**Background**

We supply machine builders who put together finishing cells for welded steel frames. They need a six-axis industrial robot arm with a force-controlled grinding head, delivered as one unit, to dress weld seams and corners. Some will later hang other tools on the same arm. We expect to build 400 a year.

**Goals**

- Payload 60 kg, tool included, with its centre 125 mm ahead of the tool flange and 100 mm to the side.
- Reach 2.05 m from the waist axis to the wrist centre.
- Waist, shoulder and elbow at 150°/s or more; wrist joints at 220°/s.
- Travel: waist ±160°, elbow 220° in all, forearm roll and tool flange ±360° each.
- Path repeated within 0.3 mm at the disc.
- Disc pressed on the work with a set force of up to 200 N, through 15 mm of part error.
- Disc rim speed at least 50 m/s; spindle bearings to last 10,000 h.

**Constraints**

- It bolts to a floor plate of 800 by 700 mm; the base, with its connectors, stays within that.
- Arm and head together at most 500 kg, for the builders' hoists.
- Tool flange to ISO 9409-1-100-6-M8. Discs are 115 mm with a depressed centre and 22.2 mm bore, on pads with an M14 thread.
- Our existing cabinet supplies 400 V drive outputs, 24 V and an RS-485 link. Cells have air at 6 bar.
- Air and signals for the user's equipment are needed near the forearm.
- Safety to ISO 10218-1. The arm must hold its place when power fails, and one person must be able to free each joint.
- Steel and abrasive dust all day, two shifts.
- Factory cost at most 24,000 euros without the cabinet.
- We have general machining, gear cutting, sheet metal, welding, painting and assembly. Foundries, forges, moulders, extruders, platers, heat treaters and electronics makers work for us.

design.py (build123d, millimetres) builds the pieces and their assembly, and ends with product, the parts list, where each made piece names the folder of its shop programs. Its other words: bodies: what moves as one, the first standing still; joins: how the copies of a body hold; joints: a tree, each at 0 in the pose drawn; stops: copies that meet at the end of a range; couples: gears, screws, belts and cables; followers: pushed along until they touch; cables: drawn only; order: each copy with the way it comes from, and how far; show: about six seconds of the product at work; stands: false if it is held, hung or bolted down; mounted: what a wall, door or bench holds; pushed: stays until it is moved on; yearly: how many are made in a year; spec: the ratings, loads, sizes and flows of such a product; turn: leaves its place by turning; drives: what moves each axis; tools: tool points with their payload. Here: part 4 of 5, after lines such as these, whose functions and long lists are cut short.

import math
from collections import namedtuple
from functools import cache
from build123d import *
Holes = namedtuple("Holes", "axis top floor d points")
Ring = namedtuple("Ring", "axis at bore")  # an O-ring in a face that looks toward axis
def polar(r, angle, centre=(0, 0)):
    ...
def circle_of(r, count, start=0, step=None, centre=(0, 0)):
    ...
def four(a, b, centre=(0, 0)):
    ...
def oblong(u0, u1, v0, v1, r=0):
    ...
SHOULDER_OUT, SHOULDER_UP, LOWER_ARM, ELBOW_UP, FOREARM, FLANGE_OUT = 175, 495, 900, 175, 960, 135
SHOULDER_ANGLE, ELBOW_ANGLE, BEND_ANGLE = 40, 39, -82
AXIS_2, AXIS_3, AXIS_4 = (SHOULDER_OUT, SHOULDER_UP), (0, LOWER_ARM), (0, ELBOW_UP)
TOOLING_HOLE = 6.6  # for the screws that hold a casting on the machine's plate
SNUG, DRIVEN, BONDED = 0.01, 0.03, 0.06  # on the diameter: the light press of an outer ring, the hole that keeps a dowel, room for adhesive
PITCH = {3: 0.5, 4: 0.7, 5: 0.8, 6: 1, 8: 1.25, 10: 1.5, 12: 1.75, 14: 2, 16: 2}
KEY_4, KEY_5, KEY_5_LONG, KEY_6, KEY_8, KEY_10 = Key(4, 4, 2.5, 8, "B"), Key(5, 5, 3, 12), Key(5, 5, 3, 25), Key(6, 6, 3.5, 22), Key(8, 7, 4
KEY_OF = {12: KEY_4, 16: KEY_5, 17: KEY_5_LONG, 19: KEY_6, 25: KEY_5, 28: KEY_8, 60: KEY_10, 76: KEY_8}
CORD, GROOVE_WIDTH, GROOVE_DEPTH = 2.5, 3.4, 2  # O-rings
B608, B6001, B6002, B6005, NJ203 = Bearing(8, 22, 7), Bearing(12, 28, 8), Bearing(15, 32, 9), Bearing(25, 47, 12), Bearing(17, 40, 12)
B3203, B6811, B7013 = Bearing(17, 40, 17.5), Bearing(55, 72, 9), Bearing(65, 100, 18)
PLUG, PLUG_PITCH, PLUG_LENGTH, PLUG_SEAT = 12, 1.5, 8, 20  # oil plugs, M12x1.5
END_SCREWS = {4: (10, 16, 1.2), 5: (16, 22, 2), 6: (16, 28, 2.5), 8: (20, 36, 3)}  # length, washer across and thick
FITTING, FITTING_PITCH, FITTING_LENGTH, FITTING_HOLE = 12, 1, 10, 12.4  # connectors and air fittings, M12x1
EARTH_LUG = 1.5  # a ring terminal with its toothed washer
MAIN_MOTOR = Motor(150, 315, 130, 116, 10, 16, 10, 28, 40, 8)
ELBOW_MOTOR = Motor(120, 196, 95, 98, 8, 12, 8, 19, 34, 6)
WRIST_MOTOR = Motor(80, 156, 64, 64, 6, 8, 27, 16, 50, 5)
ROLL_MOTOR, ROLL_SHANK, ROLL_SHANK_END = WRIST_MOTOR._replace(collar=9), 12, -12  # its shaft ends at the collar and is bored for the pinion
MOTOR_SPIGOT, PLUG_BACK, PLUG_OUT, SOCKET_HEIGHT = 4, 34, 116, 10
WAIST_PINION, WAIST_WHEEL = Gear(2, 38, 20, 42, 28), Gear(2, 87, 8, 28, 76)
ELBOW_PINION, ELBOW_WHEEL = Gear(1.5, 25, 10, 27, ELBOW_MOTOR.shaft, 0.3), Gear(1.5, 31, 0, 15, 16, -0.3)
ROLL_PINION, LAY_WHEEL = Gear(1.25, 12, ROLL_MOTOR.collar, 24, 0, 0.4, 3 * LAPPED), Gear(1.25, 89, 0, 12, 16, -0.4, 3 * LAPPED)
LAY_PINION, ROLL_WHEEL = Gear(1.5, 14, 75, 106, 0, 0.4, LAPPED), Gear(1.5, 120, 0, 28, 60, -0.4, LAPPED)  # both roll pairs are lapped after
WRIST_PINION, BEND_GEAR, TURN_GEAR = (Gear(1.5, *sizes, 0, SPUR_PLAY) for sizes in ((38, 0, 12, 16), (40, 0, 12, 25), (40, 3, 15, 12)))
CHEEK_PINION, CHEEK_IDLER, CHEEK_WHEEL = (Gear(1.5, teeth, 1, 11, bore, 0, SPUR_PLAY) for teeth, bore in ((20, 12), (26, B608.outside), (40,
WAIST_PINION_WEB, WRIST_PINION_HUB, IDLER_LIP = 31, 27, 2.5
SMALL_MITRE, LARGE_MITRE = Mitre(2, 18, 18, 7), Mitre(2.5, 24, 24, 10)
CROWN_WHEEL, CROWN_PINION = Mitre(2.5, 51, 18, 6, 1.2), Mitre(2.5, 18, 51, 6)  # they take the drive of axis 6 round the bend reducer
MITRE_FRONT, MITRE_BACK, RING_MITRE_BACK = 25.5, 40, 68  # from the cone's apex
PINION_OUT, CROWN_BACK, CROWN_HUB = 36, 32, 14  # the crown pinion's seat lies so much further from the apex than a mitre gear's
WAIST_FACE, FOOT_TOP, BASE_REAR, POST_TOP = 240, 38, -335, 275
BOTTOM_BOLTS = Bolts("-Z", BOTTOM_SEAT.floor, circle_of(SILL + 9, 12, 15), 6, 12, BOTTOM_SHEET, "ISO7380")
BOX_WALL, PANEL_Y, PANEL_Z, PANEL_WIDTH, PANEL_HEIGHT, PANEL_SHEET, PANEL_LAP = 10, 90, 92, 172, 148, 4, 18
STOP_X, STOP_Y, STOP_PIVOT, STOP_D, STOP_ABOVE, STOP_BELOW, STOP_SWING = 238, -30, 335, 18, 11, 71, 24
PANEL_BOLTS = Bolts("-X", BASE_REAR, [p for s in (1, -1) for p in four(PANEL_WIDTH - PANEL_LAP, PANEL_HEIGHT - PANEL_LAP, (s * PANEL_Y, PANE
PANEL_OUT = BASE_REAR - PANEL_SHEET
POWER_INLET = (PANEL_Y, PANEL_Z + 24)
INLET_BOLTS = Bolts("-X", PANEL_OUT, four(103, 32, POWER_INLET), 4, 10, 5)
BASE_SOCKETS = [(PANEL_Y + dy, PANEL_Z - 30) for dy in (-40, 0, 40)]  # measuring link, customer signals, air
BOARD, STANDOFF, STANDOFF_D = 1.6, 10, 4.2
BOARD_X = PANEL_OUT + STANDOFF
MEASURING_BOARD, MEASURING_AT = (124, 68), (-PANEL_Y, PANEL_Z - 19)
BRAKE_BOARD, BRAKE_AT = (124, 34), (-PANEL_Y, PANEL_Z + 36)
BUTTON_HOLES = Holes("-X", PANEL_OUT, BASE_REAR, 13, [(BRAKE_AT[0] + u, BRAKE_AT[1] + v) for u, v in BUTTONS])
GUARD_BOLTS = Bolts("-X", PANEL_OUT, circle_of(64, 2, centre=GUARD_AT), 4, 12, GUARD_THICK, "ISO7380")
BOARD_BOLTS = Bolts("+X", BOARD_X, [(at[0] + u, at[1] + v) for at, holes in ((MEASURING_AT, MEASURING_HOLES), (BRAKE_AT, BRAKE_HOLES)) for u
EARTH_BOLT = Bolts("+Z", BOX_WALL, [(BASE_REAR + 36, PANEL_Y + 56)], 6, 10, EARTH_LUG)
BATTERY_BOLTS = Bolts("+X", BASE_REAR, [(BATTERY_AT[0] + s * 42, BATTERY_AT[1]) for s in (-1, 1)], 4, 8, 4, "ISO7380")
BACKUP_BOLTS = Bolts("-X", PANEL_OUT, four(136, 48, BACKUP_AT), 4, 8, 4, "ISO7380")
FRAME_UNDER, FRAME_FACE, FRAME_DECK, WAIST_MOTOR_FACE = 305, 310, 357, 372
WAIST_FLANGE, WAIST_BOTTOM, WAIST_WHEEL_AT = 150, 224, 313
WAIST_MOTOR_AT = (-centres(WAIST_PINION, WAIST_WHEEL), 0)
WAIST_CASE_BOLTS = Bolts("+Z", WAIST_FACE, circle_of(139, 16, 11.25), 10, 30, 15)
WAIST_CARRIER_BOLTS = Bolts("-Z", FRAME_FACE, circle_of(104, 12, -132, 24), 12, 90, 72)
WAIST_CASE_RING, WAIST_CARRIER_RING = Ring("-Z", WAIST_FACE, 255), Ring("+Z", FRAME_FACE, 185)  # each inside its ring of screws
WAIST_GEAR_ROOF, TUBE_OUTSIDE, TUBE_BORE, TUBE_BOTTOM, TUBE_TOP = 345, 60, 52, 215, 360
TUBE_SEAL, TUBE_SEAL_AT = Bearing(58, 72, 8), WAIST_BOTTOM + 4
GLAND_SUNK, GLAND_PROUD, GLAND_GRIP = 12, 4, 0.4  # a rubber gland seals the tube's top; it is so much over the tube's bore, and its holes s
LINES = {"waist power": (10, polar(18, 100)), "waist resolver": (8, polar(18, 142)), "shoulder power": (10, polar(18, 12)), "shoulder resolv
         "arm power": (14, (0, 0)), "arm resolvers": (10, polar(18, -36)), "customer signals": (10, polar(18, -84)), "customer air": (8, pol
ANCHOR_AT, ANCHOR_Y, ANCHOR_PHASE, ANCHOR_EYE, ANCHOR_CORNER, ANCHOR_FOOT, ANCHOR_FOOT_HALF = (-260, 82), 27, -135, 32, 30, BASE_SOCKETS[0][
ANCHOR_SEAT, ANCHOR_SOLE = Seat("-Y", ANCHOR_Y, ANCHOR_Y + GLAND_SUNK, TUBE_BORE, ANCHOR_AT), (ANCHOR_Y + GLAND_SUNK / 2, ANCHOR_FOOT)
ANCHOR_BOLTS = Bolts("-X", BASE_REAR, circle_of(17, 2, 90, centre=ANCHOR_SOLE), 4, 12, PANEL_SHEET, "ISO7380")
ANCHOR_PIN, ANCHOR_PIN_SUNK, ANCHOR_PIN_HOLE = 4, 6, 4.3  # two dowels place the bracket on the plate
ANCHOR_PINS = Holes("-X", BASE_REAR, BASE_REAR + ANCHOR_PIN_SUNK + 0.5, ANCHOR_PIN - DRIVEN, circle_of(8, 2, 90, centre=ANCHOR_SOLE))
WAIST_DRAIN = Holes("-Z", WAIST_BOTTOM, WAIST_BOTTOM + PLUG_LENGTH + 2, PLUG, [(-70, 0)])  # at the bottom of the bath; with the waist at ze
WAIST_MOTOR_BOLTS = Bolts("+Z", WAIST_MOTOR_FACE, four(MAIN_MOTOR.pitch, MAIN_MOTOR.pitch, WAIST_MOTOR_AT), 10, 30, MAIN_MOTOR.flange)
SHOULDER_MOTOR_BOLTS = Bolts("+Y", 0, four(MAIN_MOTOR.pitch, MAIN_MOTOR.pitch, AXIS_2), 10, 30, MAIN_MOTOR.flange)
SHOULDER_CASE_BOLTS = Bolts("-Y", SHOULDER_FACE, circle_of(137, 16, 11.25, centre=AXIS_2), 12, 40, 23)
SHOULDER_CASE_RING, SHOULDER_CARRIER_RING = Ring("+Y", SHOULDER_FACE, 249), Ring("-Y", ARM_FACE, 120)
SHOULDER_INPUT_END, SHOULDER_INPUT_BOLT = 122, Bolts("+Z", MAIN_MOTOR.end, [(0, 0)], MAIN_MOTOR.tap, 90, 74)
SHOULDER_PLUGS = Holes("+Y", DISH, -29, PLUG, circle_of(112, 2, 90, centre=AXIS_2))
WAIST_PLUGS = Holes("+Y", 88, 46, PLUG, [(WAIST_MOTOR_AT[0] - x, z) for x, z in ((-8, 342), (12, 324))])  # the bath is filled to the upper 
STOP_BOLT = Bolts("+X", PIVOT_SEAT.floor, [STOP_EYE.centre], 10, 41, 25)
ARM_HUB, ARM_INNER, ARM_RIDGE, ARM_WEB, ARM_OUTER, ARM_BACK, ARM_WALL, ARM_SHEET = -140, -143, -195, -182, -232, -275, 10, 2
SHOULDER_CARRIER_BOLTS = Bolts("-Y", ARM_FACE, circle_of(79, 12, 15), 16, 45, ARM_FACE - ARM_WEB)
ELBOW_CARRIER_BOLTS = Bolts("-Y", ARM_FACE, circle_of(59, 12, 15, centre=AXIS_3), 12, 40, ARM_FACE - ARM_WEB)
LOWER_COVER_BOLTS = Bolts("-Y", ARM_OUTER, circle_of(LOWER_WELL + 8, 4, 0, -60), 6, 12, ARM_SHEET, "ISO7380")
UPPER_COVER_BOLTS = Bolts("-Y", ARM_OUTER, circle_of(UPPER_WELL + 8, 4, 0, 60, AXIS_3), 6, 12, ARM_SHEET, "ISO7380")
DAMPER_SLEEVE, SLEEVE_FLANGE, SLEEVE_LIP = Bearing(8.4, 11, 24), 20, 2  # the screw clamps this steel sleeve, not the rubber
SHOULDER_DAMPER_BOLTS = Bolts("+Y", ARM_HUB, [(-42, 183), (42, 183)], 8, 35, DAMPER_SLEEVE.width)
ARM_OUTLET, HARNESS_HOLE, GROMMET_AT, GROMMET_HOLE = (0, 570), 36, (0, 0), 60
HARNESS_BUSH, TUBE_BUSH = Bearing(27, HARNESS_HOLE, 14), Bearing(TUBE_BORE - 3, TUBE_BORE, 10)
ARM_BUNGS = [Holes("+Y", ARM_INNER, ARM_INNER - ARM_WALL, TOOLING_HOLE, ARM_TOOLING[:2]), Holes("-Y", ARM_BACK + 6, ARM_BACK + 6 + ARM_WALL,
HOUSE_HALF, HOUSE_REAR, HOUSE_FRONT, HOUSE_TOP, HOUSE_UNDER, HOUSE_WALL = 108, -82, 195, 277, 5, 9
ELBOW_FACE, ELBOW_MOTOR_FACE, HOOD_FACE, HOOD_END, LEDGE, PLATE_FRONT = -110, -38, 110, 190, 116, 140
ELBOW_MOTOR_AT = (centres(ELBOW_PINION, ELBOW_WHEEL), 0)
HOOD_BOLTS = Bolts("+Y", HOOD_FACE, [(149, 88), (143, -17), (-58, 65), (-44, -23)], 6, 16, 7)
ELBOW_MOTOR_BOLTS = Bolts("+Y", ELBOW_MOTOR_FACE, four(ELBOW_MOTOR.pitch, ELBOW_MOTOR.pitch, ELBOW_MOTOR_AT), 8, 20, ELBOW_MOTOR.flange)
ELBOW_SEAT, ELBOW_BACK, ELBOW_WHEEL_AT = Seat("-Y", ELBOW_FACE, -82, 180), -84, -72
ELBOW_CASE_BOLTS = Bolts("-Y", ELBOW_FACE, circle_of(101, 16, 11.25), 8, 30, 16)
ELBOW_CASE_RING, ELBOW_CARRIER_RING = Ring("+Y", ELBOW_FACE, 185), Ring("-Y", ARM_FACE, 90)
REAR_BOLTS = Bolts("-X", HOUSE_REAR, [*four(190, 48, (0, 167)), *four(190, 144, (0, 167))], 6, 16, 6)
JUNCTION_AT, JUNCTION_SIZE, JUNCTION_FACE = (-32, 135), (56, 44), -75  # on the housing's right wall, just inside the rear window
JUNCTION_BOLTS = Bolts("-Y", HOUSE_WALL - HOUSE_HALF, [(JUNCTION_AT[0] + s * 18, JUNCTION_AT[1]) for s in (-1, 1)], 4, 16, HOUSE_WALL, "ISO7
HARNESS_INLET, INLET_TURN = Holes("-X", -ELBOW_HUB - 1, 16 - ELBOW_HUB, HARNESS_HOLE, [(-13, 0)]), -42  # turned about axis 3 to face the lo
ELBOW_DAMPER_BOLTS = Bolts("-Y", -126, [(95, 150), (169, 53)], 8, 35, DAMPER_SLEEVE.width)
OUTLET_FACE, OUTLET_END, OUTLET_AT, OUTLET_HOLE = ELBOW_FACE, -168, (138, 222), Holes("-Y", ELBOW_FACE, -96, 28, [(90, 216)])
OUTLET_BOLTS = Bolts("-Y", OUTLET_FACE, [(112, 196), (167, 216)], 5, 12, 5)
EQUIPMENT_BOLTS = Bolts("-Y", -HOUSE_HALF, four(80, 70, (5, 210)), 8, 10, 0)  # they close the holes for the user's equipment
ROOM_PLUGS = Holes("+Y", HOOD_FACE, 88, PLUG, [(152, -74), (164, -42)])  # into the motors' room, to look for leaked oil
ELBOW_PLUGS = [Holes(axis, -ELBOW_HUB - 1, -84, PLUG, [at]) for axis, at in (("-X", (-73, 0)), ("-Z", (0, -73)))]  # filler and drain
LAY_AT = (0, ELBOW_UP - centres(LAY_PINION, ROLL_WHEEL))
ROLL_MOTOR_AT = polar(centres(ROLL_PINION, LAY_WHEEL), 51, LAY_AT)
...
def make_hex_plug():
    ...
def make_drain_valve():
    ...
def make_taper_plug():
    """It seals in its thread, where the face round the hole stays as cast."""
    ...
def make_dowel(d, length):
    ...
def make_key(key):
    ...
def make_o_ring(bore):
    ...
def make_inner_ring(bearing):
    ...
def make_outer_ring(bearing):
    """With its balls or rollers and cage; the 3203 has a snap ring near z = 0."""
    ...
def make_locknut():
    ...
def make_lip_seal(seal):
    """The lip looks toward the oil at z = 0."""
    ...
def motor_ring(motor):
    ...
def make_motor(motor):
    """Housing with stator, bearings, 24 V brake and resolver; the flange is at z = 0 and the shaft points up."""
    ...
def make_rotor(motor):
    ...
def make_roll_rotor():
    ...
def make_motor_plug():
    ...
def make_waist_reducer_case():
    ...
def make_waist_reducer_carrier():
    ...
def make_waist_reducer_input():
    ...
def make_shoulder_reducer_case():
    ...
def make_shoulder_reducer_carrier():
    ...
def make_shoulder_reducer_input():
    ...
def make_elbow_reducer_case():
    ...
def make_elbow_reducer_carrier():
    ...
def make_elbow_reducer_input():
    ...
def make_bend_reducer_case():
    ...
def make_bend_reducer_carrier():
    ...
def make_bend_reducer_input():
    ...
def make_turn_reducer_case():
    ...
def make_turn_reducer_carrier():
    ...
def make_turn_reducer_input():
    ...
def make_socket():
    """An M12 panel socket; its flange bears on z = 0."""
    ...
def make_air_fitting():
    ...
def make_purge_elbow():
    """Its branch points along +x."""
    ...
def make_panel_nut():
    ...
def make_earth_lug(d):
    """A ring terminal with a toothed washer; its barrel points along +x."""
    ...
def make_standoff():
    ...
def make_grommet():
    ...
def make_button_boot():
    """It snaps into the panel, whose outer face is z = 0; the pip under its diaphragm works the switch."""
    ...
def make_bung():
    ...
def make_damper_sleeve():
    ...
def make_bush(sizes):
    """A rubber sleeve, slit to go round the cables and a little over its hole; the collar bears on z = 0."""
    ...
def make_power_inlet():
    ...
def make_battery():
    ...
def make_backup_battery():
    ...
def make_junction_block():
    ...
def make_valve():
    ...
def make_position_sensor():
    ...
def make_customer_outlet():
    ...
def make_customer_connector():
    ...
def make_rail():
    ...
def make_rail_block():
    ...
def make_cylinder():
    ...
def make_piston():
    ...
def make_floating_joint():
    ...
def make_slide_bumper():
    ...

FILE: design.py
def make_circlip():
    """As it sits in its groove."""
    lugs = circle_of(14, 2, -12, 24)
    with BuildPart() as part:
        rounds("Z", 0, CLIP_THICK, 28.5, [(-0.7, 0)])
        rounds("Z", 0, CLIP_THICK, 4.4, lugs)
        drilled("Z", 0, CLIP_THICK, CLIP_GROOVE)
        drilled("Z", 0, CLIP_THICK, 2, lugs)
        prism(oblong(0, CLIP_GROOVE, -1, 1), "Z", 0, CLIP_THICK, CUT)
    return part.part


def make_spindle_stator():
    return round_piece(stepped(STATOR_FROM, [(STATOR_D - BONDED, STATOR_TO)], tube(31, STATOR_FROM, STATOR_TO)))


def make_spindle_rotor():
    return round_piece(stepped(STATOR_FROM + 8, [(30.4, STATOR_TO - 8)], tube(20, STATOR_FROM + 8, STATOR_TO - 8)))

def make_resolver_stator():
    return round_piece(stepped(RESOLVER_AT, [(RESOLVER_D - BONDED, RESOLVER_AT + 14)], tube(20.4, RESOLVER_AT, RESOLVER_AT + 14)))


def make_resolver_rotor():
    start = TAIL_BEARING_AT + B6001.width
    return round_piece(stepped(start, [(16, RESOLVER_AT), (20, RESOLVER_AT + 14)], tube(B6001.bore + BONDED, start, RESOLVER_AT + 14)))


def dished(face):
    """A face of the disc, from its bore out over the depression."""
    return [(DISC_BORE / 2, face + DISC_DISH), (DISC_HUB / 2, face + DISC_DISH, 3), (DISC_HUB / 2 + 2 * DISC_DISH, face, 3)]


def make_backing_pad():
    r, floor = DISC_D / 2, NUT_SEAT + NUT_SPIGOT + 1
    return round_piece([(PAD_THREAD / 2, floor), (DISC_BORE / 2, floor), *dished(PAD_BOTTOM), (r - 1, PAD_BOTTOM), (r - 1, PAD_RIM, 2), (r - 8, PAD_RIM, 1), (r - 10, PAD_RIM - 2),
                        (17, PAD_RIM), (15, PAD_TOP), (PAD_THREAD / 2, PAD_TOP)])


def make_abrasive_disc():
    return round_piece([*dished(DISC_BOTTOM), (DISC_D / 2, DISC_BOTTOM), (DISC_D / 2, PAD_BOTTOM), *dished(PAD_BOTTOM)[::-1]])


def make_disc_nut():
    """Its spigot centres the disc, and the cut tightens it."""
    start, end = NUT_SEAT - NUT_FLANGE, NUT_SEAT + NUT_SPIGOT
    return round_piece(stepped(start, [(NUT_D, NUT_SEAT), (DISC_BORE - 0.1, end)], tube(PAD_THREAD, start, end)), holes=[Holes("-Z", start, NUT_SEAT, 4, circle_of(15, 2))])


def make_workpiece():
    """Two square tubes, mitred at the corner, with a sheet welded between them."""
    section = [(*p, 4) for p in four(WORK_TUBE, WORK_TUBE, (WORK_TUBE / 2, WORK_TUBE / 2))]
    with BuildPart() as part:
        for axis, side, end, keep in (("X", -1, WORK_LONG, Keep.TOP), ("Y", 1, -WORK_SHORT, Keep.BOTTOM)):
            with BuildPart() as leg:
                for outline, mode in ((section, Mode.ADD), (grown(section, -WORK_WALL), CUT)):
                    prism([(side * u, v, r) for u, v, r in outline], axis, 0, end, mode)
                split(bisect_by=Plane((0, 0, 0), z_dir=(1, 1, 0)), keep=keep)
            add(leg.part)
        prism(oblong(WORK_TUBE - 2, WORK_LONG, -WORK_SHORT, 2 - WORK_TUBE), "Z", WORK_SHEET_AT, WORK_SHEET_AT + WORK_WALL)
    return part.part


# ================================================================ places
BASE = Rot(0, 0, -90)
ARM = BASE * Pos(SHOULDER_OUT, 0, SHOULDER_UP) * Rot(0, SHOULDER_ANGLE, 0)
ELBOW = ARM * Pos(0, 0, LOWER_ARM) * Rot(0, ELBOW_ANGLE, 0)
INLET = ELBOW * Rot(0, INLET_TURN, 0)
FORE = ELBOW * Pos(0, 0, ELBOW_UP)
FORK = FORE * Pos(FOREARM, 0, 0)
TILT = FORK * Rot(0, BEND_ANGLE, 0)
SPINDLE = TILT * Pos(SPINDLE_X, 0, 0)
WORK = Pos(*WORK_AT, 0) * Rot(0, 0, WORK_ANGLE)
SIDES = ("+Y", "-Y")  # the turn train lies on the left cheek, the bend train on the right


def meshing(gear, at, mate, mate_at, mate_phase=0):
    """The phase at which a gear's gaps take its mate's teeth."""
    line = math.degrees(math.atan2(at[1] - mate_at[1], at[0] - mate_at[0]))
    return line + 180 + 180 / gear.teeth - (mate_phase - line) * mate.teeth / gear.teeth


def cheek_phases(mitre):
    phases = [180 + 180 / mitre.teeth]
    for gear, mate in zip(CHEEK_TRAIN[1:], CHEEK_TRAIN):
        phases.append(meshing(*gear, *mate, phases[-1]))
    return phases


def up(place, z):
    return place * Pos(0, 0, z)


def down(place, z):
    """At z on the axis of a place, turned over."""
    return up(place, z) * Rot(180, 0, 0)


GLANDS = [up(BASE, TUBE_TOP), BASE * facing(ANCHOR_SEAT.axis, ANCHOR_SEAT.top, ANCHOR_AT, ANCHOR_PHASE)]
CHEEK_TRAIN = [(CHEEK_PINION, CROSS_AT), (CHEEK_IDLER, IDLERS_AT[1]), (CHEEK_IDLER, IDLERS_AT[0]), (CHEEK_WHEEL, (0, 0))]
TURN_TRAIN, BEND_TRAIN = ([FORK * facing(side, 0, at, phase) for (_, at), phase in zip(CHEEK_TRAIN, cheek_phases(mitre))] for side, mitre in zip(SIDES, (SMALL_MITRE, LARGE_MITRE)))
CROSS_AXES, IDLER_AXES, WHEEL_AXES = [TURN_TRAIN[0], BEND_TRAIN[0], TURN_TRAIN[3]], TURN_TRAIN[1:3] + BEND_TRAIN[1:3], [TURN_TRAIN[3], BEND_TRAIN[3]]
PIN_AXES = [FORK * facing(side, 0, at, -90) for side in SIDES for at in PINS_AT[::-1]]
TURN_INPUT = TILT * facing("+X", 0, phase=((cheek_phases(SMALL_MITRE)[-1] + BEND_ANGLE) * CROWN_WHEEL.teeth + 180) / CROWN_PINION.teeth)
ROLL_AXIS, ELBOW_INPUT = FORE * facing("+X", 0), ELBOW * facing("+Y", 0)
ROOT_APEX = down(ROLL_AXIS, CROSS_X)
SMALL_MITRES = [ROOT_APEX, CROSS_AXES[0]]
LAY_PHASE = meshing(LAY_PINION, LAY_AT, ROLL_WHEEL, AXIS_4)
LAY_AXIS = ELBOW * facing("+X", LAY_REAR, LAY_AT, LAY_PHASE)
MAIN_MOTORS = [BASE * facing("-Z", WAIST_MOTOR_FACE, WAIST_MOTOR_AT, 90), BASE * facing("-Y", 0, AXIS_2, 180)]
MAIN_ROTORS = [BASE * facing("-Z", WAIST_MOTOR_FACE, WAIST_MOTOR_AT, meshing(WAIST_PINION, WAIST_MOTOR_AT, WAIST_WHEEL, (0, 0))), MAIN_MOTORS[1]]
ELBOW_STATOR, ELBOW_ROTOR = (ELBOW * facing("-Y", ELBOW_MOTOR_FACE, ELBOW_MOTOR_AT, phase) for phase in (0, meshing(ELBOW_PINION, ELBOW_MOTOR_AT, ELBOW_WHEEL, (0, 0))))
ROLL_STATOR, *WRIST_MOTORS = [ELBOW * facing("+X", LEDGE, at) for at in WRIST_MOTORS_AT]
ROLL_ROTOR = ELBOW * facing("+X", LEDGE, ROLL_MOTOR_AT, meshing(ROLL_PINION, ROLL_MOTOR_AT, LAY_WHEEL, LAY_AT, LAY_PHASE))
BEND_ROTOR, TURN_ROTOR = (ELBOW * facing("+X", LEDGE, at, meshing(WRIST_PINION, at, BEND_GEAR, AXIS_4)) for at in (BEND_MOTOR_AT, TURN_MOTOR_AT))
WRIST_PINION_END = WRIST_MOTOR.collar + WRIST_PINION_HUB

# ================================================================ standard parts, each with its places and the piece that carries it there
Standard = namedtuple("Standard", "piece make sizes places")


def thread(male, d, start, end, pitch=None):
    return {"male": male, "d": d, "pitch": pitch or PITCH[d], "from": [0, 0, start], "to": [0, 0, end]}


def threads(bolts):
    ends = bolts.at, bolts.at - sign(bolts.axis) * thread_depth(bolts)
    return [{"male": False, "d": bolts.d, "pitch": PITCH[bolts.d], "from": list(spot(bolts.axis, ends[0], at)), "to": list(spot(bolts.axis, ends[1], at))} for at in bolts.points]


def plug_threads(holes):
    return [{"male": False, "d": PLUG, "pitch": PLUG_PITCH, "from": list(spot(holes.axis, holes.top, at)), "to": list(spot(holes.axis, holes.floor, at))} for at in holes.points]


def bought(name, finish="steel", material="steel", **more):
    return {"bought": name, "finish": finish, "material": material, **more}


def screws(frame, host, *tables):
    head, d, length = tables[0].head, tables[0].d, tables[0].length
    places = [(frame * facing(t.axis, t.at + sign(t.axis) * t.grip, at), host) for t in tables for at in t.points]
    return Standard({"bought": f"{head} M{d}x{length}", "finish": "zinc steel"}, make_screw, (head, d, length), places)


def end_screws(d, places):
    length, washer, thick = END_SCREWS[d]
    return Standard(bought(f"low-head socket screw M{d}x{length} with captive washer {washer} and locking patch", threads=[thread(True, d, 0, thick - length)]), make_end_screw, (d,), places)


def o_rings(ring, places, centre=(0, 0)):
    middle = facing(ring.axis, ring.at - sign(ring.axis) * GROOVE_DEPTH / 2, centre)
    return Standard({"bought": f"ORING {ring.bore:g}x{CORD}", "material": "rubber NBR"}, make_o_ring, (ring.bore,), [(frame * middle, host) for frame, host in places])


def keys(key, *shafts):
    places = [(axis * Pos(d / 2 - key.depth, 0, middle), host) for sizes, axis, host in shafts for d, middle in sizes.keys if KEY_OF[d] == key]
    return Standard(bought(f"parallel key DIN 6885 {key.form} {key.width}x{key.height}x{key.length}"), make_key, (key,), places)


def dowels(d, length, places):
    return Standard({"bought": f"ISO2338 {d}x{length}"}, make_dowel, (d, length), places)


def earth_lug(frame, host, bolt):
    return Standard(bought(f"earth ring terminal M{bolt.d} with toothed washer", "tin", "copper"), make_earth_lug, (bolt.d,), [(frame * facing(bolt.axis, bolt.at + bolt.grip - EARTH_LUG, *bolt.points), host)])


def mouths(frame, host, *tables):
    return [(frame * facing(holes.axis, holes.top, at), host) for holes in tables for at in holes.points]


def copies(name, count):
    return [f"{name}-{n + 1}" for n in range(count)]


def carried(name, places):
    return list(zip(places, copies(name, len(places))))


BEARINGS = {  # kind, sizes, and for each: place, shaft, seat
    "7013": ("angular contact ball bearing 7013 B", B7013, [(place, "Roll shaft-1", "Gear case-1") for place in (down(ROLL_AXIS, REAR_ROLL_SEAT.floor), up(ROLL_AXIS, FRONT_BEARING_AT))]),
    "6001": ("ball bearing 6001 2RS C3", B6001, [(LAY_AXIS, "Layshaft-1", "Motor plate-1"), (up(ROLL_AXIS, LAY_REAR), "Turn drive shaft-1", "Motor plate-1"),
                                             (up(ROLL_AXIS, INNER_SHOULDER), "Turn drive shaft-1", "Ring mitre gear-1"), (down(SPINDLE, TAIL_BEARING_AT + B6001.width), "Spindle shaft-1", "Spindle tail-1")]),
    "NJ203": ("cylindrical roller bearing NJ 203 E", NJ203, [(down(LAY_AXIS, LAY_SEAT.floor - LAY_REAR), "Layshaft-1", "Eccentric cup-1")]),
    "6002": ("open ball bearing 6002 C3", B6002, [(up(WHEEL_AXES[1], BEND_BEARING_AT), "Bend input shaft-1", "Wrist fork-1")]),
    "6005": ("open ball bearing 6005 C3", B6005, [(down(ROLL_AXIS, ROLL_SHAFT_REAR + B6005.width), "Bend drive tube-1", "Roll shaft-1"), (up(ROLL_AXIS, TUBE_BEARING_AT), "Bend drive tube-1", "Forearm-1")]),
    "3203": ("open double row ball bearing 3203 NR", B3203, [(down(CROSS_AXES[0], CHEEK), "Cross shaft-1", "Wrist fork-1"), (down(CROSS_AXES[1], CHEEK), "Cross shaft-2", "Wrist fork-1"),
                                                        (up(CROSS_AXES[2], CROSS_BEARING_AT), "Cross shaft-3", "Trunnion-1")]),
    "608": ("ball bearing 608 2RS C3", B608, list(zip([up(axis, CHEEK + IDLER_LIP) for axis in IDLER_AXES], copies("Idler pin", 4), copies("Cheek idler", 4)))),
    "6811": ("open thin ball bearing 6811 C3", B6811, [(FORK * facing("+Y", TILT_BEARING_AT), "Trunnion-1", "Tilt lid-1")]),
    "6005RZ": ("ball bearing 6005 2RZ", B6005, [(up(SPINDLE, NOSE_BEARING_AT), "Spindle shaft-1", "Spindle nose-1")]),
}
FLOATING = [f"Outer ring {copy}" for copy in ("6001-1", "6001-2", "6001-4", "6005-1", "6005RZ-1")] + ["Inner ring 6811-1"]  # these have sliding fits; the spindle's nose clamps its 6005
DAMPERS = [(frame * facing(b.axis, b.at, at), host) for frame, b, host in ((ARM, SHOULDER_DAMPER_BOLTS, "Lower arm-1"), (ELBOW, ELBOW_DAMPER_BOLTS, "Elbow housing-1")) for at in b.points]
FITTING_THREAD, PLUG_THREAD = [thread(True, FITTING, 0, -FITTING_LENGTH, FITTING_PITCH)], [thread(True, PLUG, 0, -PLUG_LENGTH, PLUG_PITCH)]
PORTS = ([(BASE * facing("-X", PANEL_OUT, at), "Connector plate-1") for at in BASE_SOCKETS], [(TILT * facing("+Y", SLIDE_HALF, at), "Slide enclosure-1") for at in SLIDE_SOCKETS],
         [(SPINDLE * facing("+Z", CAP_TOP, at), "Spindle cap-1") for at in CAP_SOCKETS])  # the last of each is for air
STANDARD = {
    "Panel screw": screws(BASE, "Base-1", PANEL_BOLTS),
    "Bottom screw": screws(BASE, "Base-1", BOTTOM_BOLTS),
    "Guard screw": screws(BASE, "Base cover-1", GUARD_BOLTS),
    "Backup screw": screws(BASE, "Base cover-1", BACKUP_BOLTS),
    "Inlet screw": screws(BASE, "Connector plate-1", INLET_BOLTS),
    "Battery screw": screws(BASE, "Connector plate-1", BATTERY_BOLTS),
    "Harness bracket screw": screws(BASE, "Harness bracket-1", ANCHOR_BOLTS),
    "Board screw": screws(BASE, "Base cover-1", BOARD_BOLTS),
    "Waist case screw": screws(BASE, "Base-1", WAIST_CASE_BOLTS),
    "Waist carrier screw": screws(BASE, "Turning frame-1", WAIST_CARRIER_BOLTS),
    "Waist motor screw": screws(BASE, "Turning frame-1", WAIST_MOTOR_BOLTS),
    "Shoulder motor screw": screws(BASE, "Turning frame-1", SHOULDER_MOTOR_BOLTS),
    "Shoulder case screw": screws(BASE, "Turning frame-1", SHOULDER_CASE_BOLTS),
    "Shoulder input screw": screws(MAIN_ROTORS[1], "Main rotor-2", SHOULDER_INPUT_BOLT),
    "Shoulder carrier screw": screws(ARM, "Lower arm-1", SHOULDER_CARRIER_BOLTS),
    "Shoulder damper screw": screws(ARM, "Lower arm-1", SHOULDER_DAMPER_BOLTS),
    "Hub cover screw": screws(ARM, "Lower arm-1", LOWER_COVER_BOLTS, UPPER_COVER_BOLTS),
    "Elbow carrier screw": screws(ARM, "Lower arm-1", ELBOW_CARRIER_BOLTS),
    "Elbow case screw": screws(ELBOW, "Elbow housing-1", ELBOW_CASE_BOLTS),
    "Elbow motor screw": screws(ELBOW, "Elbow housing-1", ELBOW_MOTOR_BOLTS),
    "Elbow damper screw": screws(ELBOW, "Elbow housing-1", ELBOW_DAMPER_BOLTS),
    "Motor cover screw": screws(ELBOW, "Elbow housing-1", HOOD_BOLTS),
    "Rear cover screw": screws(ELBOW, "Elbow housing-1", REAR_BOLTS),
    "Junction screw": screws(ELBOW, "Elbow housing-1", JUNCTION_BOLTS),
    "Outlet screw": screws(ELBOW, "Elbow housing-1", OUTLET_BOLTS),
    "Equipment screw": screws(ELBOW, "Elbow housing-1", EQUIPMENT_BOLTS),
    "Wrist motor screw": screws(ELBOW, "Motor plate-1", WRIST_MOTOR_BOLTS),
    "Roll pinion screw": screws(ROLL_ROTOR, "Roll rotor-1", ROLL_PINION_BOLT),
    "Motor plate screw": screws(ELBOW, "Elbow housing-1", PLATE_BOLTS),
    "Plate rim screw": screws(ELBOW, "Elbow housing-1", RIM_BOLTS),
    "Lever screw": screws(ELBOW, "Gear case-1", LEVER_BOLT),
    "Gear case screw": screws(ELBOW, "Elbow housing-1", CASE_BOLTS),
    "Bracket screw": screws(ELBOW, "Gear case-1", BRACKET_BOLTS),
    "Roll shaft screw": screws(FORE, "Forearm-1", ROLL_BOLTS),
    "Retainer screw": screws(FORE, "Forearm-1", RETAINER_BOLTS),
    "Wrist screw": screws(FORE, "Forearm-1", WRIST_BOLTS),
    "Wrist cover screw": screws(FORK, "Wrist fork-1", *COVER_BOLTS),
    "Bend carrier screw": screws(FORK, "Wrist fork-1", BEND_CARRIER_BOLTS),
    "Bend case screw": screws(TILT, "Tilt housing-1", BEND_CASE_BOLTS),
    "Turn case screw": screws(TILT, "Tilt housing-1", TURN_CASE_BOLTS),
    "Flange screw": screws(TILT, "Tool flange-1", FLANGE_BOLTS),
    "Adapter screw": screws(TILT, "Tool flange-1", ADAPTER_BOLTS),
    "Bed screw": screws(TILT, "Slide bed-1", BED_BOLTS),
    "Slide stop screw": screws(TILT, "Slide bed-1", SLIDE_STOP_BOLTS),
    "Rail screw": screws(TILT, "Slide bed-1", RAIL_BOLTS),
    "Valve screw": screws(TILT, "Slide bed-1", VALVE_BOLTS),
    "Sensor screw": screws(TILT, "Slide bed-1", SENSOR_BOLTS),
    "End plate screw": screws(TILT, "Slide bed-1", *END_BOLTS),
    "Cylinder screw": screws(TILT, "Slide top-1", CYLINDER_BOLTS),
    "Enclosure screw": screws(TILT, "Slide enclosure-1", *SHELL_BOLTS),
    "Block screw": screws(TILT, "Moving plate-1", BLOCK_BOLTS),
    "Lug screw": screws(TILT, "Moving plate-1", LUG_BOLTS),
    "Carriage screw": screws(TILT, "Carriage-1", CARRIAGE_BOLTS),
    "Foot screw": screws(TILT, "Carriage-1", BRACKET_FOOT_BOLTS),
    "Saddle screw": screws(TILT, "Spindle bracket-1", SADDLE_BOLTS),
    "Nose screw": screws(SPINDLE, "Spindle body-1", NOSE_BOLTS),
    "Tail screw": screws(SPINDLE, "Spindle body-1", TAIL_BOLTS),
    "Cap screw": screws(SPINDLE, "Spindle body-1", CAP_BOLTS),
    "Base earth screw": screws(BASE, "Base-1", EARTH_BOLT),
    "Base earth lug": earth_lug(BASE, "Base-1", EARTH_BOLT),
    "Spindle earth screw": screws(SPINDLE, "Spindle body-1", SPINDLE_EARTH_BOLT),
    "Spindle earth lug": earth_lug(SPINDLE, "Spindle tail-1", SPINDLE_EARTH_BOLT),
    "End screw M8": end_screws(8, [(up(MAIN_ROTORS[0], MAIN_MOTOR.collar + WAIST_PINION_WEB), "Main rotor-1")]),
    "End screw M6": end_screws(6, [(up(ELBOW_ROTOR, ELBOW_MOTOR.collar + ELBOW_PINION.end), "Elbow rotor-1")]),
    "End screw M5": end_screws(5, carried("Wrist rotor", [up(rotor, WRIST_PINION_END) for rotor in (BEND_ROTOR, TURN_ROTOR)])),
    "End screw M4": end_screws(4, [*carried("Small mitre gear", [down(axis, MITRE_FRONT) for axis in SMALL_MITRES]), (down(CROSS_AXES[2], MITRE_FRONT), "Crown wheel-1"),
                                   (down(TURN_INPUT, MITRE_FRONT + PINION_OUT), "Crown pinion-1"), (down(CROSS_AXES[1], MITRE_FRONT), "Large mitre gear-1"),
                                   *carried("Cheek pinion", [up(axis, CHEEK + CHEEK_PINION.end) for axis in CROSS_AXES[:2]]), *carried("Cheek wheel", [up(axis, CHEEK + CHEEK_WHEEL.end) for axis in WHEEL_AXES]),
                                   *carried("Idler pin", [up(axis, IDLER_TOP) for axis in PIN_AXES])]),
    "Key 10": keys(KEY_10, (ROLL_SHAFT, ROLL_AXIS, "Roll shaft-1")),
    "Key 5": keys(KEY_5, (LAYSHAFT, LAY_AXIS, "Layshaft-1"), (BEND_TUBE, ROLL_AXIS, "Bend drive tube-1")),

    "Key 4": keys(KEY_4, (TURN_SHAFT, ROLL_AXIS, "Turn drive shaft-1"), *[(CROSS_SHAFT, *pair) for pair in carried("Cross shaft", CROSS_AXES)],
                  (BEND_SHAFT, WHEEL_AXES[1], "Bend input shaft-1"), (PINION_SHAFT, ROLL_ROTOR, "Roll pinion-1")),
    "Long key 5": keys(KEY_5_LONG, (BEND_SHAFT, WHEEL_AXES[1], "Bend input shaft-1")),
    "Waist case O-ring": o_rings(WAIST_CASE_RING, [(BASE, "Base-1")]),
    "Waist carrier O-ring": o_rings(WAIST_CARRIER_RING, [(BASE, "Turning frame-1")]),
    "Shoulder case O-ring": o_rings(SHOULDER_CASE_RING, [(BASE, "Turning frame-1")], AXIS_2),
    "Shoulder carrier O-ring": o_rings(SHOULDER_CARRIER_RING, [(ARM, "Lower arm-1")]),
    "Elbow case O-ring": o_rings(ELBOW_CASE_RING, [(ELBOW, "Elbow housing-1")]),
    "Elbow carrier O-ring": o_rings(ELBOW_CARRIER_RING, [(ARM, "Lower arm-1")], AXIS_3),
    "Main motor O-ring": o_rings(motor_ring(MAIN_MOTOR), carried("Main motor", MAIN_MOTORS)),
    "Elbow motor O-ring": o_rings(motor_ring(ELBOW_MOTOR), [(ELBOW_STATOR, "Elbow motor-1")]),
    "Wrist motor O-ring": o_rings(motor_ring(WRIST_MOTOR), [*carried("Wrist motor", WRIST_MOTORS), (ROLL_STATOR, "Roll motor-1")]),
    "Bend carrier O-ring": o_rings(BEND_CARRIER_RING, [(FORK, "Bend reducer carrier-1")]),
    "Turn case O-ring": o_rings(TURN_CASE_RING, [(TILT, "Turn reducer case-1")]),
    "Spigot O-ring": o_rings(Ring("+X", WRIST_GROOVE_AT + (GROOVE_WIDTH + GROOVE_DEPTH) / 2, WRIST_PILOT - GROOVE_DEPTH - CORD), [(FORE, "Forearm-1")]),
    "Cup O-ring": o_rings(Ring("+X", CUP_GROOVE_AT + (GROOVE_WIDTH + GROOVE_DEPTH) / 2, CUP_SEAT.d - GROOVE_DEPTH - CORD), [(ELBOW, "Eccentric cup-1")], CUP_SEAT.centre),
    "Dowel": dowels(DOWEL, DOWEL_LENGTH, [*[(ELBOW * facing("+X", LEDGE - DOWEL_LENGTH / 2, at), "Elbow housing-1") for at in PLATE_DOWELS],
                                          (TILT * facing("+X", FLANGE_OUT - DOWEL_LENGTH / 2, *FLANGE_DOWEL), "Tool flange-1"), (TILT * facing("+X", SLIDE_BACK - DOWEL_LENGTH / 2, *BED_DOWEL), "Tool adapter-1")]),
    "Bracket dowel": dowels(ANCHOR_PIN, ANCHOR_PIN_SUNK + PANEL_SHEET, [(BASE * facing("-X", BASE_REAR + ANCHOR_PIN_SUNK, at), "Harness bracket-1") for at in ANCHOR_PINS.points]),
    "Guide dowel": dowels(DOWEL, GUIDE_SUNK + GUIDE_PROUD, [(ELBOW * facing("+X", HOUSE_FRONT - GUIDE_SUNK, at), "Elbow housing-1") for at in CASE_DOWELS]),
    "Slide bumper": Standard(bought(f"rubber stop buffer {BUMPER_D}x{BUMPER_HEIGHT}, 90 Shore A, with an M4 stud", "black rubber", "rubber NBR", threads=[thread(True, BUMPER_STUDS[0].d, 0, -BUMPER_STUDS[0].length)]),
                             make_slide_bumper, (), screws(TILT, "Slide stop-1", *BUMPER_STUDS).places),
    "Standoff": Standard({"bought": f"STANDOFF M3x{STANDOFF}"}, make_standoff, (), [(BASE * facing("+X", PANEL_OUT, at), "Base cover-1") for at in BOARD_BOLTS.points]),
    "Shoulder screw": Standard(bought("shoulder screw ISO 7379 12x25 M10", threads=[thread(True, STOP_BOLT.d, -STOP_BOLT.grip, -STOP_BOLT.length)]), make_shoulder_screw, (), screws(BASE, "Turning frame-1", STOP_BOLT).places),
    "Oil plug": Standard(bought("socket screw plug DIN 908 M12x1.5 with bonded seal", "zinc steel", threads=PLUG_THREAD), make_oil_plug, (),
                         mouths(ELBOW, "Gear case-1", CASE_PLUGS) + mouths(FORK, "Wrist fork-1", FORK_PLUGS)),
    "Taper plug": Standard(bought("socket pipe plug DIN 906 M12x1.5 with thread sealant", "zinc steel", threads=PLUG_THREAD), make_taper_plug, (),
                           mouths(BASE, "Turning frame-1", SHOULDER_PLUGS) + mouths(ELBOW, "Elbow housing-1", *ELBOW_PLUGS) + mouths(TILT, "Tilt housing-1", TILT_PLUGS)),
    "Hex plug": Standard(bought("hexagon pipe plug DIN 909 M12x1.5 with thread sealant", "zinc steel", threads=PLUG_THREAD), make_hex_plug, (),
                         mouths(BASE, "Turning frame-1", WAIST_PLUGS) + mouths(ELBOW, "Elbow housing-1", ROOM_PLUGS)),
    "Drain valve": Standard(bought("self-closing oil drain valve M12x1.5 with cap, for a click-on hose", "brass", "brass", threads=PLUG_THREAD), make_drain_valve, (), mouths(BASE, "Waist reducer carrier-1", WAIST_DRAIN)),
    "Button boot": Standard(bought(f"snap-in sealing boot for a push button, hole {BUTTON_HOLES.d}", "black rubber", "silicone"), make_button_boot, (), mouths(BASE, "Base cover-1", BUTTON_HOLES)),
    "Bung": Standard(bought(f"push-in sealing plug for a {TOOLING_HOLE} hole", "#f1f1ea rubber", "rubber EPDM"), make_bung, (), mouths(ARM, "Lower arm-1", *ARM_BUNGS)),
    "Damper sleeve": Standard(bought("flanged spacer sleeve {}x{}x{}".format(*DAMPER_SLEEVE), "zinc steel"), make_damper_sleeve, (), DAMPERS),
    "Tube bush": Standard(bought(f"slit edge bush {TUBE_BORE}", "black rubber", "rubber EPDM"), make_bush, (TUBE_BUSH,), [(down(BASE, TUBE_BOTTOM), "Cable tube-1")]),
    "Harness bush": Standard(bought(f"slit strain-relief grommet {HARNESS_HOLE}", "black rubber", "rubber EPDM"), make_bush, (HARNESS_BUSH,),
                             [(ARM * facing("+Y", ARM_INNER, ARM_OUTLET), "Lower arm-1"), *mouths(INLET, "Elbow housing-1", HARNESS_INLET)]),
    "Socket": Standard(bought("panel socket M12x1, 8 poles", "nickel", "brass", grams=22, threads=FITTING_THREAD), make_socket, (), [*PORTS[0][:2], PORTS[1][0], PORTS[2][1]]),
    "Power socket": Standard(bought("panel connector M12x1 S-coded, 630 V 12 A, 3 poles and earth", "nickel", "brass", grams=24, threads=FITTING_THREAD), make_socket, (), PORTS[2][:1]),
    "Air fitting": Standard(bought("push-in air fitting M12x1 for 6 mm tube", "nickel", "brass", threads=FITTING_THREAD), make_air_fitting, (), [ports[-1] for ports in PORTS]),
    "Purge elbow": Standard(bought("push-in elbow M12x1 for 6 mm tube", "black plastic", "PBT-GF30", threads=FITTING_THREAD), make_purge_elbow, (), [(TILT * facing("-X", SLIDE_BACK, *PURGE_PORT.points, -90), "Slide bed-1")]),
    "Panel nut": Standard({"bought": "ISO4035 M12x1"}, make_panel_nut, (), [(down(place, -sheet), host) for ports, sheet in zip(PORTS, (PANEL_SHEET, SLIDE_SHEET)) for place, host in ports]),
    **{f"Inner ring {name}": Standard(bought(kind), make_inner_ring, (sizes,), [(place, on) for place, on, _ in seats]) for name, (kind, sizes, seats) in BEARINGS.items()},
    **{f"Outer ring {name}": Standard(bought(kind), make_outer_ring, (sizes,), [(place, seat) for place, _, seat in seats]) for name, (kind, sizes, seats) in BEARINGS.items()},
}
CARRIER_OF = {f"{name}-{n + 1}": host for name, part in STANDARD.items() for n, (_, host) in enumerate(part.places)}


def each(piece, places):
    return [place * piece for place in places]


def standard(name):
    return each(STANDARD[name].make(*STANDARD[name].sizes), [place for place, _ in STANDARD[name].places])


# ================================================================ words of the product
def point(frame, *xyz):
    return [round(v, 4) for v in (frame * Pos(*xyz)).position]


def way(frame, *xyz):
    return [round(v, 7) for v in (frame * Pos(*xyz)).position - frame.position]


def made(material, finish, *names, **more):
    return {name: {"folder": name.lower().replace(" ", "_"), "material": material, "finish": finish, **more} for name in names}


def body(*members):
    return [*members, *[copy for copy, host in CARRIER_OF.items() if host in members]]


def hinge(name, on, moves, frame, axis, along=0, at=(0, 0), **more):
    return {"name": name, "type": "hinge", "on": on, "moves": moves, "at": point(frame, *spot(axis, along, at)), "axis": way(frame, *spot(axis, 1)), **more}


def shaft_in(name, on, *place):
    return hinge(name, on, name, *place)


def geared(follows, drive, gear, mate, *between):
    return {"follows": follows, "drive": drive, "ratio": -mate.teeth / gear.teeth, "between": list(between)}


def coupled(follows, drive, ratio, *between, **more):
    return {"follows": follows, "drive": drive, "ratio": ratio, "between": list(between), **more}


def put(frame, axis, travel, *names):
    return {"put": list(names), "from": way(frame, *spot(axis, sign(axis))), "travel": travel}


def group(name, first, *steps):
    return {"group": name, "steps": [{"put": first}, *steps]}


def fit(name, *numbers, axis="+Z", travel=None):
    """Standard parts go in along their own axis."""
    part, numbers = STANDARD[name], numbers or range(1, len(STANDARD[name].places) + 1)
    return put(part.places[numbers[0] - 1][0], axis, travel or (part.sizes[-1] + 2 if part.make is make_screw else 32), *[f"{name}-{n}" for n in numbers])


def press(name, n, travel=60, axis="+Z"):
    return put(BEARINGS[name][2][n - 1][0], axis, travel, f"Inner ring {name}-{n}", f"Outer ring {name}-{n}")


def lay(name, n, along=0):
    """A key is laid into its seat; in a bore it is first brought along the shaft."""
    place, lift = STANDARD[name].places[n - 1][0], STANDARD[name].sizes[0].depth + 1
    return {"put": [f"{name}-{n}"], "path": [way(place, lift, 0, 0), way(place, 0, 0, along) if along else way(place, 60, 0, 0)]}


def reducer(axis):
    return [f"{axis} reducer {part}-1" for part in ("case", "carrier", "input")]


def cable(d, *runs, finish="black rubber"):
    """Each run is a body, its frame and points in it; the cable curves evenly through them."""
    stations = [(name, Vector(point(frame, *p))) for name, frame, *points in runs for p in points]
    chords = [b - a for (_, a), (_, b) in zip(stations, stations[1:])]
    headings = [(a / a.length**2 + b / b.length**2).normalized() for a, b in zip(chords, chords[1:])]
    first, last = (chord.normalized() * 2 * chord.normalized().dot(heading) - heading for chord, heading in ((chords[0], headings[0]), (chords[-1], headings[-1])))
    return {"d": d, "finish": finish, "through": [[name, [round(v, 1) for v in p], [round(v, 3) for v in heading]] for (name, p), heading in zip(stations, [first, *headings, last])]}


def beside(runs, side, u, v):
    """The runs of a line that keeps its place (u, v) in a bundle; u starts toward side."""
    side, line = Vector(side), []
    for name, middle, heading in cable(0, *runs)["through"][1:]:
        heading = Vector(heading)
        side = (side - heading * side.dot(heading)).normalized()
        line.append((name, Location(), tuple(Vector(middle) + side * u + heading.cross(side) * v)))
    return line


# The middle of the bow as it hangs with the waist at zero, from the tube's gland down to the bracket's. Nothing holds it in between, and its lines lie closer together than in the glands
WAIST_BOW = [("base", BASE, (0, 0, TUBE_TOP - GLAND_SUNK), (-6, -18, 156), (-30, -54, 112), (-72, -86, 80), (-133, -100, 63), (-198, -84, 64), (-242, -42, 74), (ANCHOR_AT[0], ANCHOR_Y - GLAND_PROUD, ANCHOR_AT[1]))]
BOW_SPREAD = 0.8
TO_ANCHOR = {  # from plate and board to the back of the bracket's gland; the resolver leads pass under the bracket
    "waist power": [(-266, 94, 108), (-248, 78, 86)],
    "waist resolver": [(-263, -83, 30), (-292, 26, 18), (-272, 115, 29), (-236, 101, 77)],
    "shoulder power": [(-296, 98, 101), (-273, 78, 77)],
    "shoulder resolver": [(-279, -37, 37), (-305, 10, 17), (-299, 74, 25), (-269, 76, 53)],
    "arm power": [(-287, 106, 106), (-263, 74, 88)],
    "arm resolvers": [(-306, -12, 33), (-316, 26, 18), (-317, 53, 16), (-314, 70, 22), (-305, 84, 37), (-290, 83, 60), (-282, 70, 73)],
    "customer signals": [(-301, 88, 69), (-276, 60, 90)],
    "customer air": [(-281, 140, 68), (-250, 97, 105)],
}


def riser(line, start, *onward):
    """A line from the rear of the base through the bracket's gland, round the bow, up the waist tube through its gland, and onward."""
    d, (x, y) = LINES[line]
    gripped = [(x, y, z) for z in (-GLAND_SUNK, GLAND_PROUD - 2, GLAND_PROUD)]
    return cable(d, ("base", BASE, start, *TO_ANCHOR[line]), ("base", GLANDS[1], (x, y, -GLAND_SUNK - 2), *gripped),
                 *beside(WAIST_BOW, way(BASE, 1, 0, 0), BOW_SPREAD * x, -BOW_SPREAD * y)[-2::-1], ("frame", GLANDS[0], *gripped), *onward)


def on_inlet(dy):
    return BASE_REAR + 10, POWER_INLET[0] + dy, POWER_INLET[1]


def on_board(at, plug):
    return BOARD_X + BOARD, at[0] + plug[0], at[1] + plug[1]


def on_socket(n):
    return PANEL_OUT + FITTING_LENGTH, *BASE_SOCKETS[n]


def on_lug(bolt):
    (x, y), = bolt.points
    return x + 2.5 * bolt.d, y, bolt.at + bolt.grip - EARTH_LUG + bolt.d / 2


def to_waist_motor(k):
    x, z = WAIST_MOTOR_AT[0], WAIST_MOTOR_FACE + MAIN_MOTOR.length - PLUG_BACK
    return "frame", BASE, (k - 16, 40, 420), (k - 50, 112, 462), (x + 16, 160 + k, 520), (x, 169 + k, 580), (x, 150 + 0.8 * k, 633 + 0.8 * k), (x, PLUG_OUT, z + k)


def to_shoulder_motor(k):
    y = MAIN_MOTOR.length - PLUG_BACK
    return ("frame", BASE, (16 + k, 27, 410), (20 + k, 90, 424), (14 + k, 136 - k, 393 - k), *[(x, *polar(51 + k, angle, (198, 385))) for x, angle in ((8, 220), (2, 270), (0, 325))], (0, 250 + k, 420), (16, y - 8 + k, 476),
            (SHOULDER_OUT - PLUG_OUT, y + k, SHOULDER_UP))


# The four lines to the upper arm run on from the gland as one bundle. It passes under the drum where the lower arm never comes,
# enters the arm on axis 2, and leaves it in a loop of 800 that reaches the housing in easy bends at both ends of the elbow's range. Its straps are left off
HARNESS = [
    ("frame", BASE, (0, -10, TUBE_TOP), (-16, -30, 414), (-36, -76, 420), (-30, -135, 379), (22, -196, 342), (102, -278, 350), (140, -328, 402), (146, -314, 456)),
    ("lower arm", ARM, (0, -264, -19), (GROMMET_AT[0], ARM_OUTER - ARM_SHEET / 2, GROMMET_AT[1]), (0, -212, 38), (0, -208, 78), (0, -203, 115), (0, -214, 300), (0, -216, 470), (0, -211, 528), (0, -185, 560), (0, ARM_INNER, ARM_OUTLET[1]),
     (-21, -81, 571), (-113, -26, 582), (-235, -50, 577), (-293, -136, 667), (-234, -135, 786)),
    ("upper arm", INLET, (-160, -29, -15), (HARNESS_INLET.top, *HARNESS_INLET.points[0])),
    ("upper arm", ELBOW, (-59, -13, -40), (-51, -13, 16)),
]


def in_harness(r, angle):
    """Along the bundle, at a radius and angle from its middle."""
    return beside(HARNESS, way(BASE, 0, 1, 0), *polar(r, angle))


def on_junction(dx, dz):
    return JUNCTION_AT[0] + dx, JUNCTION_FACE, JUNCTION_AT[1] + dz


def to_junction(k):
    return "upper arm", ELBOW, (-55, k - 21, 68), (0.7 * k - 54, 0.7 * k - 38, 108 + 0.3 * k), on_junction(k - 20, -11)


def to_outlet(k):
    x, z = OUTLET_HOLE.points[0]
    return "upper arm", ELBOW, (-38, k - 10, 62), (k - 14, k - 26, 114), (30 + k, -64, 134 - k), (x - 16 + k, -86, 152 - k), (x + k, -91, z - 20), (x + k, OUTLET_FACE + 6, z + 6)


def customer_loop(u, v):
    return ("upper arm", ELBOW, (OUTLET_AT[0] - u, OUTLET_END, OUTLET_AT[1] + v), (170 - 0.5 * u, -196 - 0.8 * u, 213 + v), (215 + 0.3 * u, -210 - u, 194 + v), (258 + 0.8 * u, -186 - 0.6 * u, 162 + v),
            (284 + u, 0.6 * v - 125, 112 + 0.8 * v), (CUSTOMER_AT[0] + u, 0.4 * v - 52, 62 + v), (CUSTOMER_AT[0] + u, BRACKET_Y - 8, CUSTOMER_AT[1] + v))


def motor_leads(k):
    """From the junction block to the sockets of the elbow, roll, bend and turn motors."""
    end, rear = LEDGE - WRIST_MOTOR.length - SOCKET_HEIGHT, ELBOW_MOTOR_FACE + ELBOW_MOTOR.length + SOCKET_HEIGHT / 2
    return [[on_junction(18, k - 6), (-26, -44, 130 + k), (-54, -8, 124 + k), (-62, 24 + k, 98 + k), (-48, 60 + k, 50 + k), (-38, rear - 38, 14 + k), (-12, rear, 2 + k), (ELBOW_MOTOR_AT[0] - 16, rear, k)],
            [on_junction(18, k + 12), (-32, -38, 147 + k), (-72, -6, 141 + k), (-76, 26, 130 + k), (end, ROLL_MOTOR_AT[0], ROLL_MOTOR_AT[1] + k)],
            [on_junction(k, 14), (k - 44, -42, 158), (-74, k - 4, 178), (-76, k + 28, 204), (end, BEND_MOTOR_AT[0] + k, BEND_MOTOR_AT[1])],
            [on_junction(k - 18, 14), (k - 60, k / 2 - 54, 158), (-77, k - 45, 182), (-73, k - 44, 205), (end, TURN_MOTOR_AT[0] + k, TURN_MOTOR_AT[1])]]


if __name__ == "__main__":
    assembly = Compound(children=[
        BASE * make_base(),  # Base-1
        BASE * make_bottom_plate(),  # Bottom plate-1
        BASE * make_connector_plate(),  # Connector plate-1
        BASE * make_harness_bracket(),  # Harness bracket-1
        BASE * make_power_inlet(),  # Power inlet-1
        BASE * make_battery(),  # Battery-1
        BASE * make_base_cover(),  # Base cover-1
        BASE * make_button_guard(),  # Button guard-1
        BASE * make_backup_battery(),  # Backup battery-1
        BASE * facing("+X", BOARD_X, MEASURING_AT) * make_measuring_board(),  # Measuring board-1
        BASE * facing("+X", BOARD_X, BRAKE_AT) * make_brake_board(),  # Brake board-1
        BASE * make_waist_reducer_case(),  # Waist reducer case-1
        BASE * make_waist_reducer_carrier(),  # Waist reducer carrier-1
        BASE * make_waist_reducer_input(),  # Waist reducer input-1
        up(BASE, WAIST_WHEEL_AT) * make_waist_wheel(),  # Waist wheel-1
        down(BASE, TUBE_SEAL_AT + TUBE_SEAL.width) * make_lip_seal(TUBE_SEAL),  # Waist lip seal-1
        BASE * make_turning_frame(),  # Turning frame-1
        BASE * make_cable_tube(),  # Cable tube-1
        *each(make_tube_gland(), GLANDS),  # Tube gland
        BASE * Pos(STOP_X, STOP_Y, STOP_PIVOT) * make_stop_pin(),  # Stop pin-1
        *each(make_motor(MAIN_MOTOR), MAIN_MOTORS),  # Main motor
        *each(make_motor_plug(), MAIN_MOTORS),  # Motor plug
        *each(make_rotor(MAIN_MOTOR), MAIN_ROTORS),  # Main rotor
        up(MAIN_ROTORS[0], MAIN_MOTOR.collar) * make_waist_pinion(),  # Waist pinion-1
        BASE * make_shoulder_reducer_case(),  # Shoulder reducer case-1
        ARM * make_shoulder_reducer_carrier(),  # Shoulder reducer carrier-1
        MAIN_ROTORS[1] * make_shoulder_reducer_input(),  # Shoulder reducer input-1
        ARM * make_lower_arm(),  # Lower arm-1
        *each(make_lower_hub_cover(), [ARM, ARM * Pos(0, 2 * ARM_OUTER - ARM_SHEET, 0) * Rot(0, 0, 180)]),  # Lower hub cover
        ARM * make_upper_hub_cover(),  # Upper hub cover-1
        ARM * facing("-Y", ARM_OUTER, GROMMET_AT) * make_grommet(),  # Grommet-1
        *each(make_damper(), [place for place, _ in DAMPERS]),  # Damper
        ELBOW * make_elbow_reducer_case(),  # Elbow reducer case-1
        ARM * make_elbow_reducer_carrier(),  # Elbow reducer carrier-1
        ELBOW_INPUT * make_elbow_reducer_input(),  # Elbow reducer input-1
        up(ELBOW_INPUT, ELBOW_WHEEL_AT) * make_elbow_wheel(),  # Elbow wheel-1
        ELBOW * make_elbow_housing(),  # Elbow housing-1
        ELBOW_STATOR * make_motor(ELBOW_MOTOR),  # Elbow motor-1
        ELBOW_ROTOR * make_rotor(ELBOW_MOTOR),  # Elbow rotor-1
        up(ELBOW_ROTOR, ELBOW_MOTOR.collar) * make_elbow_pinion(),  # Elbow pinion-1
        ELBOW * make_elbow_motor_cover(),  # Elbow motor cover-1
        ELBOW * make_rear_cover(),  # Rear cover-1
        ELBOW * make_junction_block(),  # Junction block-1
        ELBOW * make_customer_outlet(),  # Customer outlet-1
        ELBOW * make_motor_plate(),  # Motor plate-1
        *each(make_motor(WRIST_MOTOR), WRIST_MOTORS),  # Wrist motor
        *each(make_rotor(WRIST_MOTOR), [BEND_ROTOR, TURN_ROTOR]),  # Wrist rotor
        ROLL_STATOR * make_motor(ROLL_MOTOR),  # Roll motor-1
        ROLL_ROTOR * make_roll_rotor(),  # Roll rotor-1
        ROLL_ROTOR * make_roll_pinion(),  # Roll pinion-1

        *each(make_wrist_pinion(), [down(BEND_ROTOR, WRIST_PINION_END), up(TURN_ROTOR, WRIST_MOTOR.collar)]),  # Wrist pinion
        ELBOW * make_gear_case(),  # Gear case-1
        ELBOW * make_connector_bracket(),  # Connector bracket-1
        ELBOW * facing("+Y", BRACKET_Y + BRACKET_THICK, CUSTOMER_AT) * make_customer_connector(),  # Customer connector-1
        LAY_AXIS * make_layshaft(),  # Layshaft-1
        up(LAY_AXIS, LAY_FROM) * make_lay_wheel(),  # Lay wheel-1
        ELBOW * facing("+X", 0, CUP_SEAT.centre) * make_eccentric_cup(),  # Eccentric cup-1
        up(ROLL_AXIS, SEAL_AT) * make_lip_seal(ROLL_SEAL),  # Lip seal-1
        *each(make_lip_seal(DRIVE_TRACK), [up(ROLL_AXIS, REAR_SEAL_AT), down(ROLL_AXIS, FRONT_SEAL_AT + DRIVE_SEAL.width)]),  # Tube lip seal
        down(ROLL_AXIS, TUBE_END) * make_lip_seal(INNER_TRACK),  # Shaft lip seal-1
        ROLL_AXIS * make_bearing_spacer(),  # Bearing spacer-1
        ROLL_AXIS * make_roll_shaft(),  # Roll shaft-1
        up(ROLL_AXIS, ROLL_WHEEL_AT) * make_roll_wheel(),  # Roll wheel-1
        up(ROLL_AXIS, LOCKNUT_AT) * make_locknut(),  # Locknut-1
        FORE * make_forearm(),  # Forearm-1
        FORE * make_bearing_retainer(),  # Bearing retainer-1
        ROLL_AXIS * make_bend_drive_tube(),  # Bend drive tube-1
        up(ROLL_AXIS, BEND_GEAR_AT) * make_bend_gear(),  # Bend gear-1
        ROOT_APEX * make_ring_mitre_gear(),  # Ring mitre gear-1
        ROLL_AXIS * make_turn_drive_shaft(),  # Turn drive shaft-1
        ROLL_AXIS * make_steady_bush(),  # Steady bush-1
        up(ROLL_AXIS, PLATE_FRONT) * make_turn_gear(),  # Turn gear-1
        FORK * make_wrist_fork(),  # Wrist fork-1
        *each(make_small_mitre_gear(), SMALL_MITRES),  # Small mitre gear
        CROSS_AXES[1] * make_large_mitre_gear(),  # Large mitre gear-1
        CROSS_AXES[2] * make_crown_wheel(),  # Crown wheel-1
        TURN_INPUT * make_crown_pinion(),  # Crown pinion-1
        *each(make_cross_shaft(), CROSS_AXES),  # Cross shaft
        *each(make_cheek_pinion(), [up(axis, CHEEK) for axis in CROSS_AXES[:2]]),  # Cheek pinion
        *each(make_idler_pin(), PIN_AXES),  # Idler pin
        *each(make_cheek_idler(), [up(axis, CHEEK) for axis in IDLER_AXES]),  # Cheek idler
        *each(make_cheek_wheel(), [up(axis, CHEEK) for axis in WHEEL_AXES]),  # Cheek wheel
        *each(make_wrist_cover(), [FORK * facing(side, 0) for side in SIDES]),  # Wrist cover
        WHEEL_AXES[0] * make_trunnion(),  # Trunnion-1
        WHEEL_AXES[1] * make_pilot_sleeve(),  # Pilot sleeve-1
        WHEEL_AXES[1] * make_bend_input_shaft(),  # Bend input shaft-1
        TILT * make_bend_reducer_case(),  # Bend reducer case-1
        FORK * make_bend_reducer_carrier(),  # Bend reducer carrier-1
        WHEEL_AXES[1] * make_bend_reducer_input(),  # Bend reducer input-1
        TILT * make_tilt_housing(),  # Tilt housing-1
        TILT * make_tilt_lid(),  # Tilt lid-1
        TILT * facing("+Y", LID_SEAT.top - TILT_SEAL.width) * make_lip_seal(TRUNNION_TRACK),  # Tilt lip seal-1
        TILT * make_turn_reducer_case(),  # Turn reducer case-1
        TILT * make_turn_reducer_carrier(),  # Turn reducer carrier-1
        TURN_INPUT * make_turn_reducer_input(),  # Turn reducer input-1
        TILT * make_tool_flange(),  # Tool flange-1
        TILT * make_tool_adapter(),  # Tool adapter-1
        TILT * make_slide_bed(),  # Slide bed-1
        TILT * make_slide_stop(),  # Slide stop-1
        TILT * make_slide_top(),  # Slide top-1
        TILT * make_slide_bottom(),  # Slide bottom-1
        TILT * make_slide_enclosure(),  # Slide enclosure-1
        *each(make_rail(), [TILT * Pos(0, s * RAIL_Y, 0) for s in (-1, 1)]),  # Rail
        *each(make_rail_block(), [TILT * Pos(0, *at) for at in BLOCKS_AT]),  # Rail block
        TILT * make_valve(),  # Valve-1
        TILT * make_position_sensor(),  # Position sensor-1
        TILT * make_cylinder(),  # Cylinder-1
        TILT * make_piston(),  # Piston-1
        TILT * Pos(CYLINDER_X, 0, 0) * make_floating_joint(),  # Floating joint-1
        TILT * make_rod_lug(),  # Rod lug-1
        TILT * make_moving_plate(),  # Moving plate-1
        *each(make_carriage_post(), [TILT * facing("+X", 0, at) for at in BLOCKS_AT]),  # Carriage post
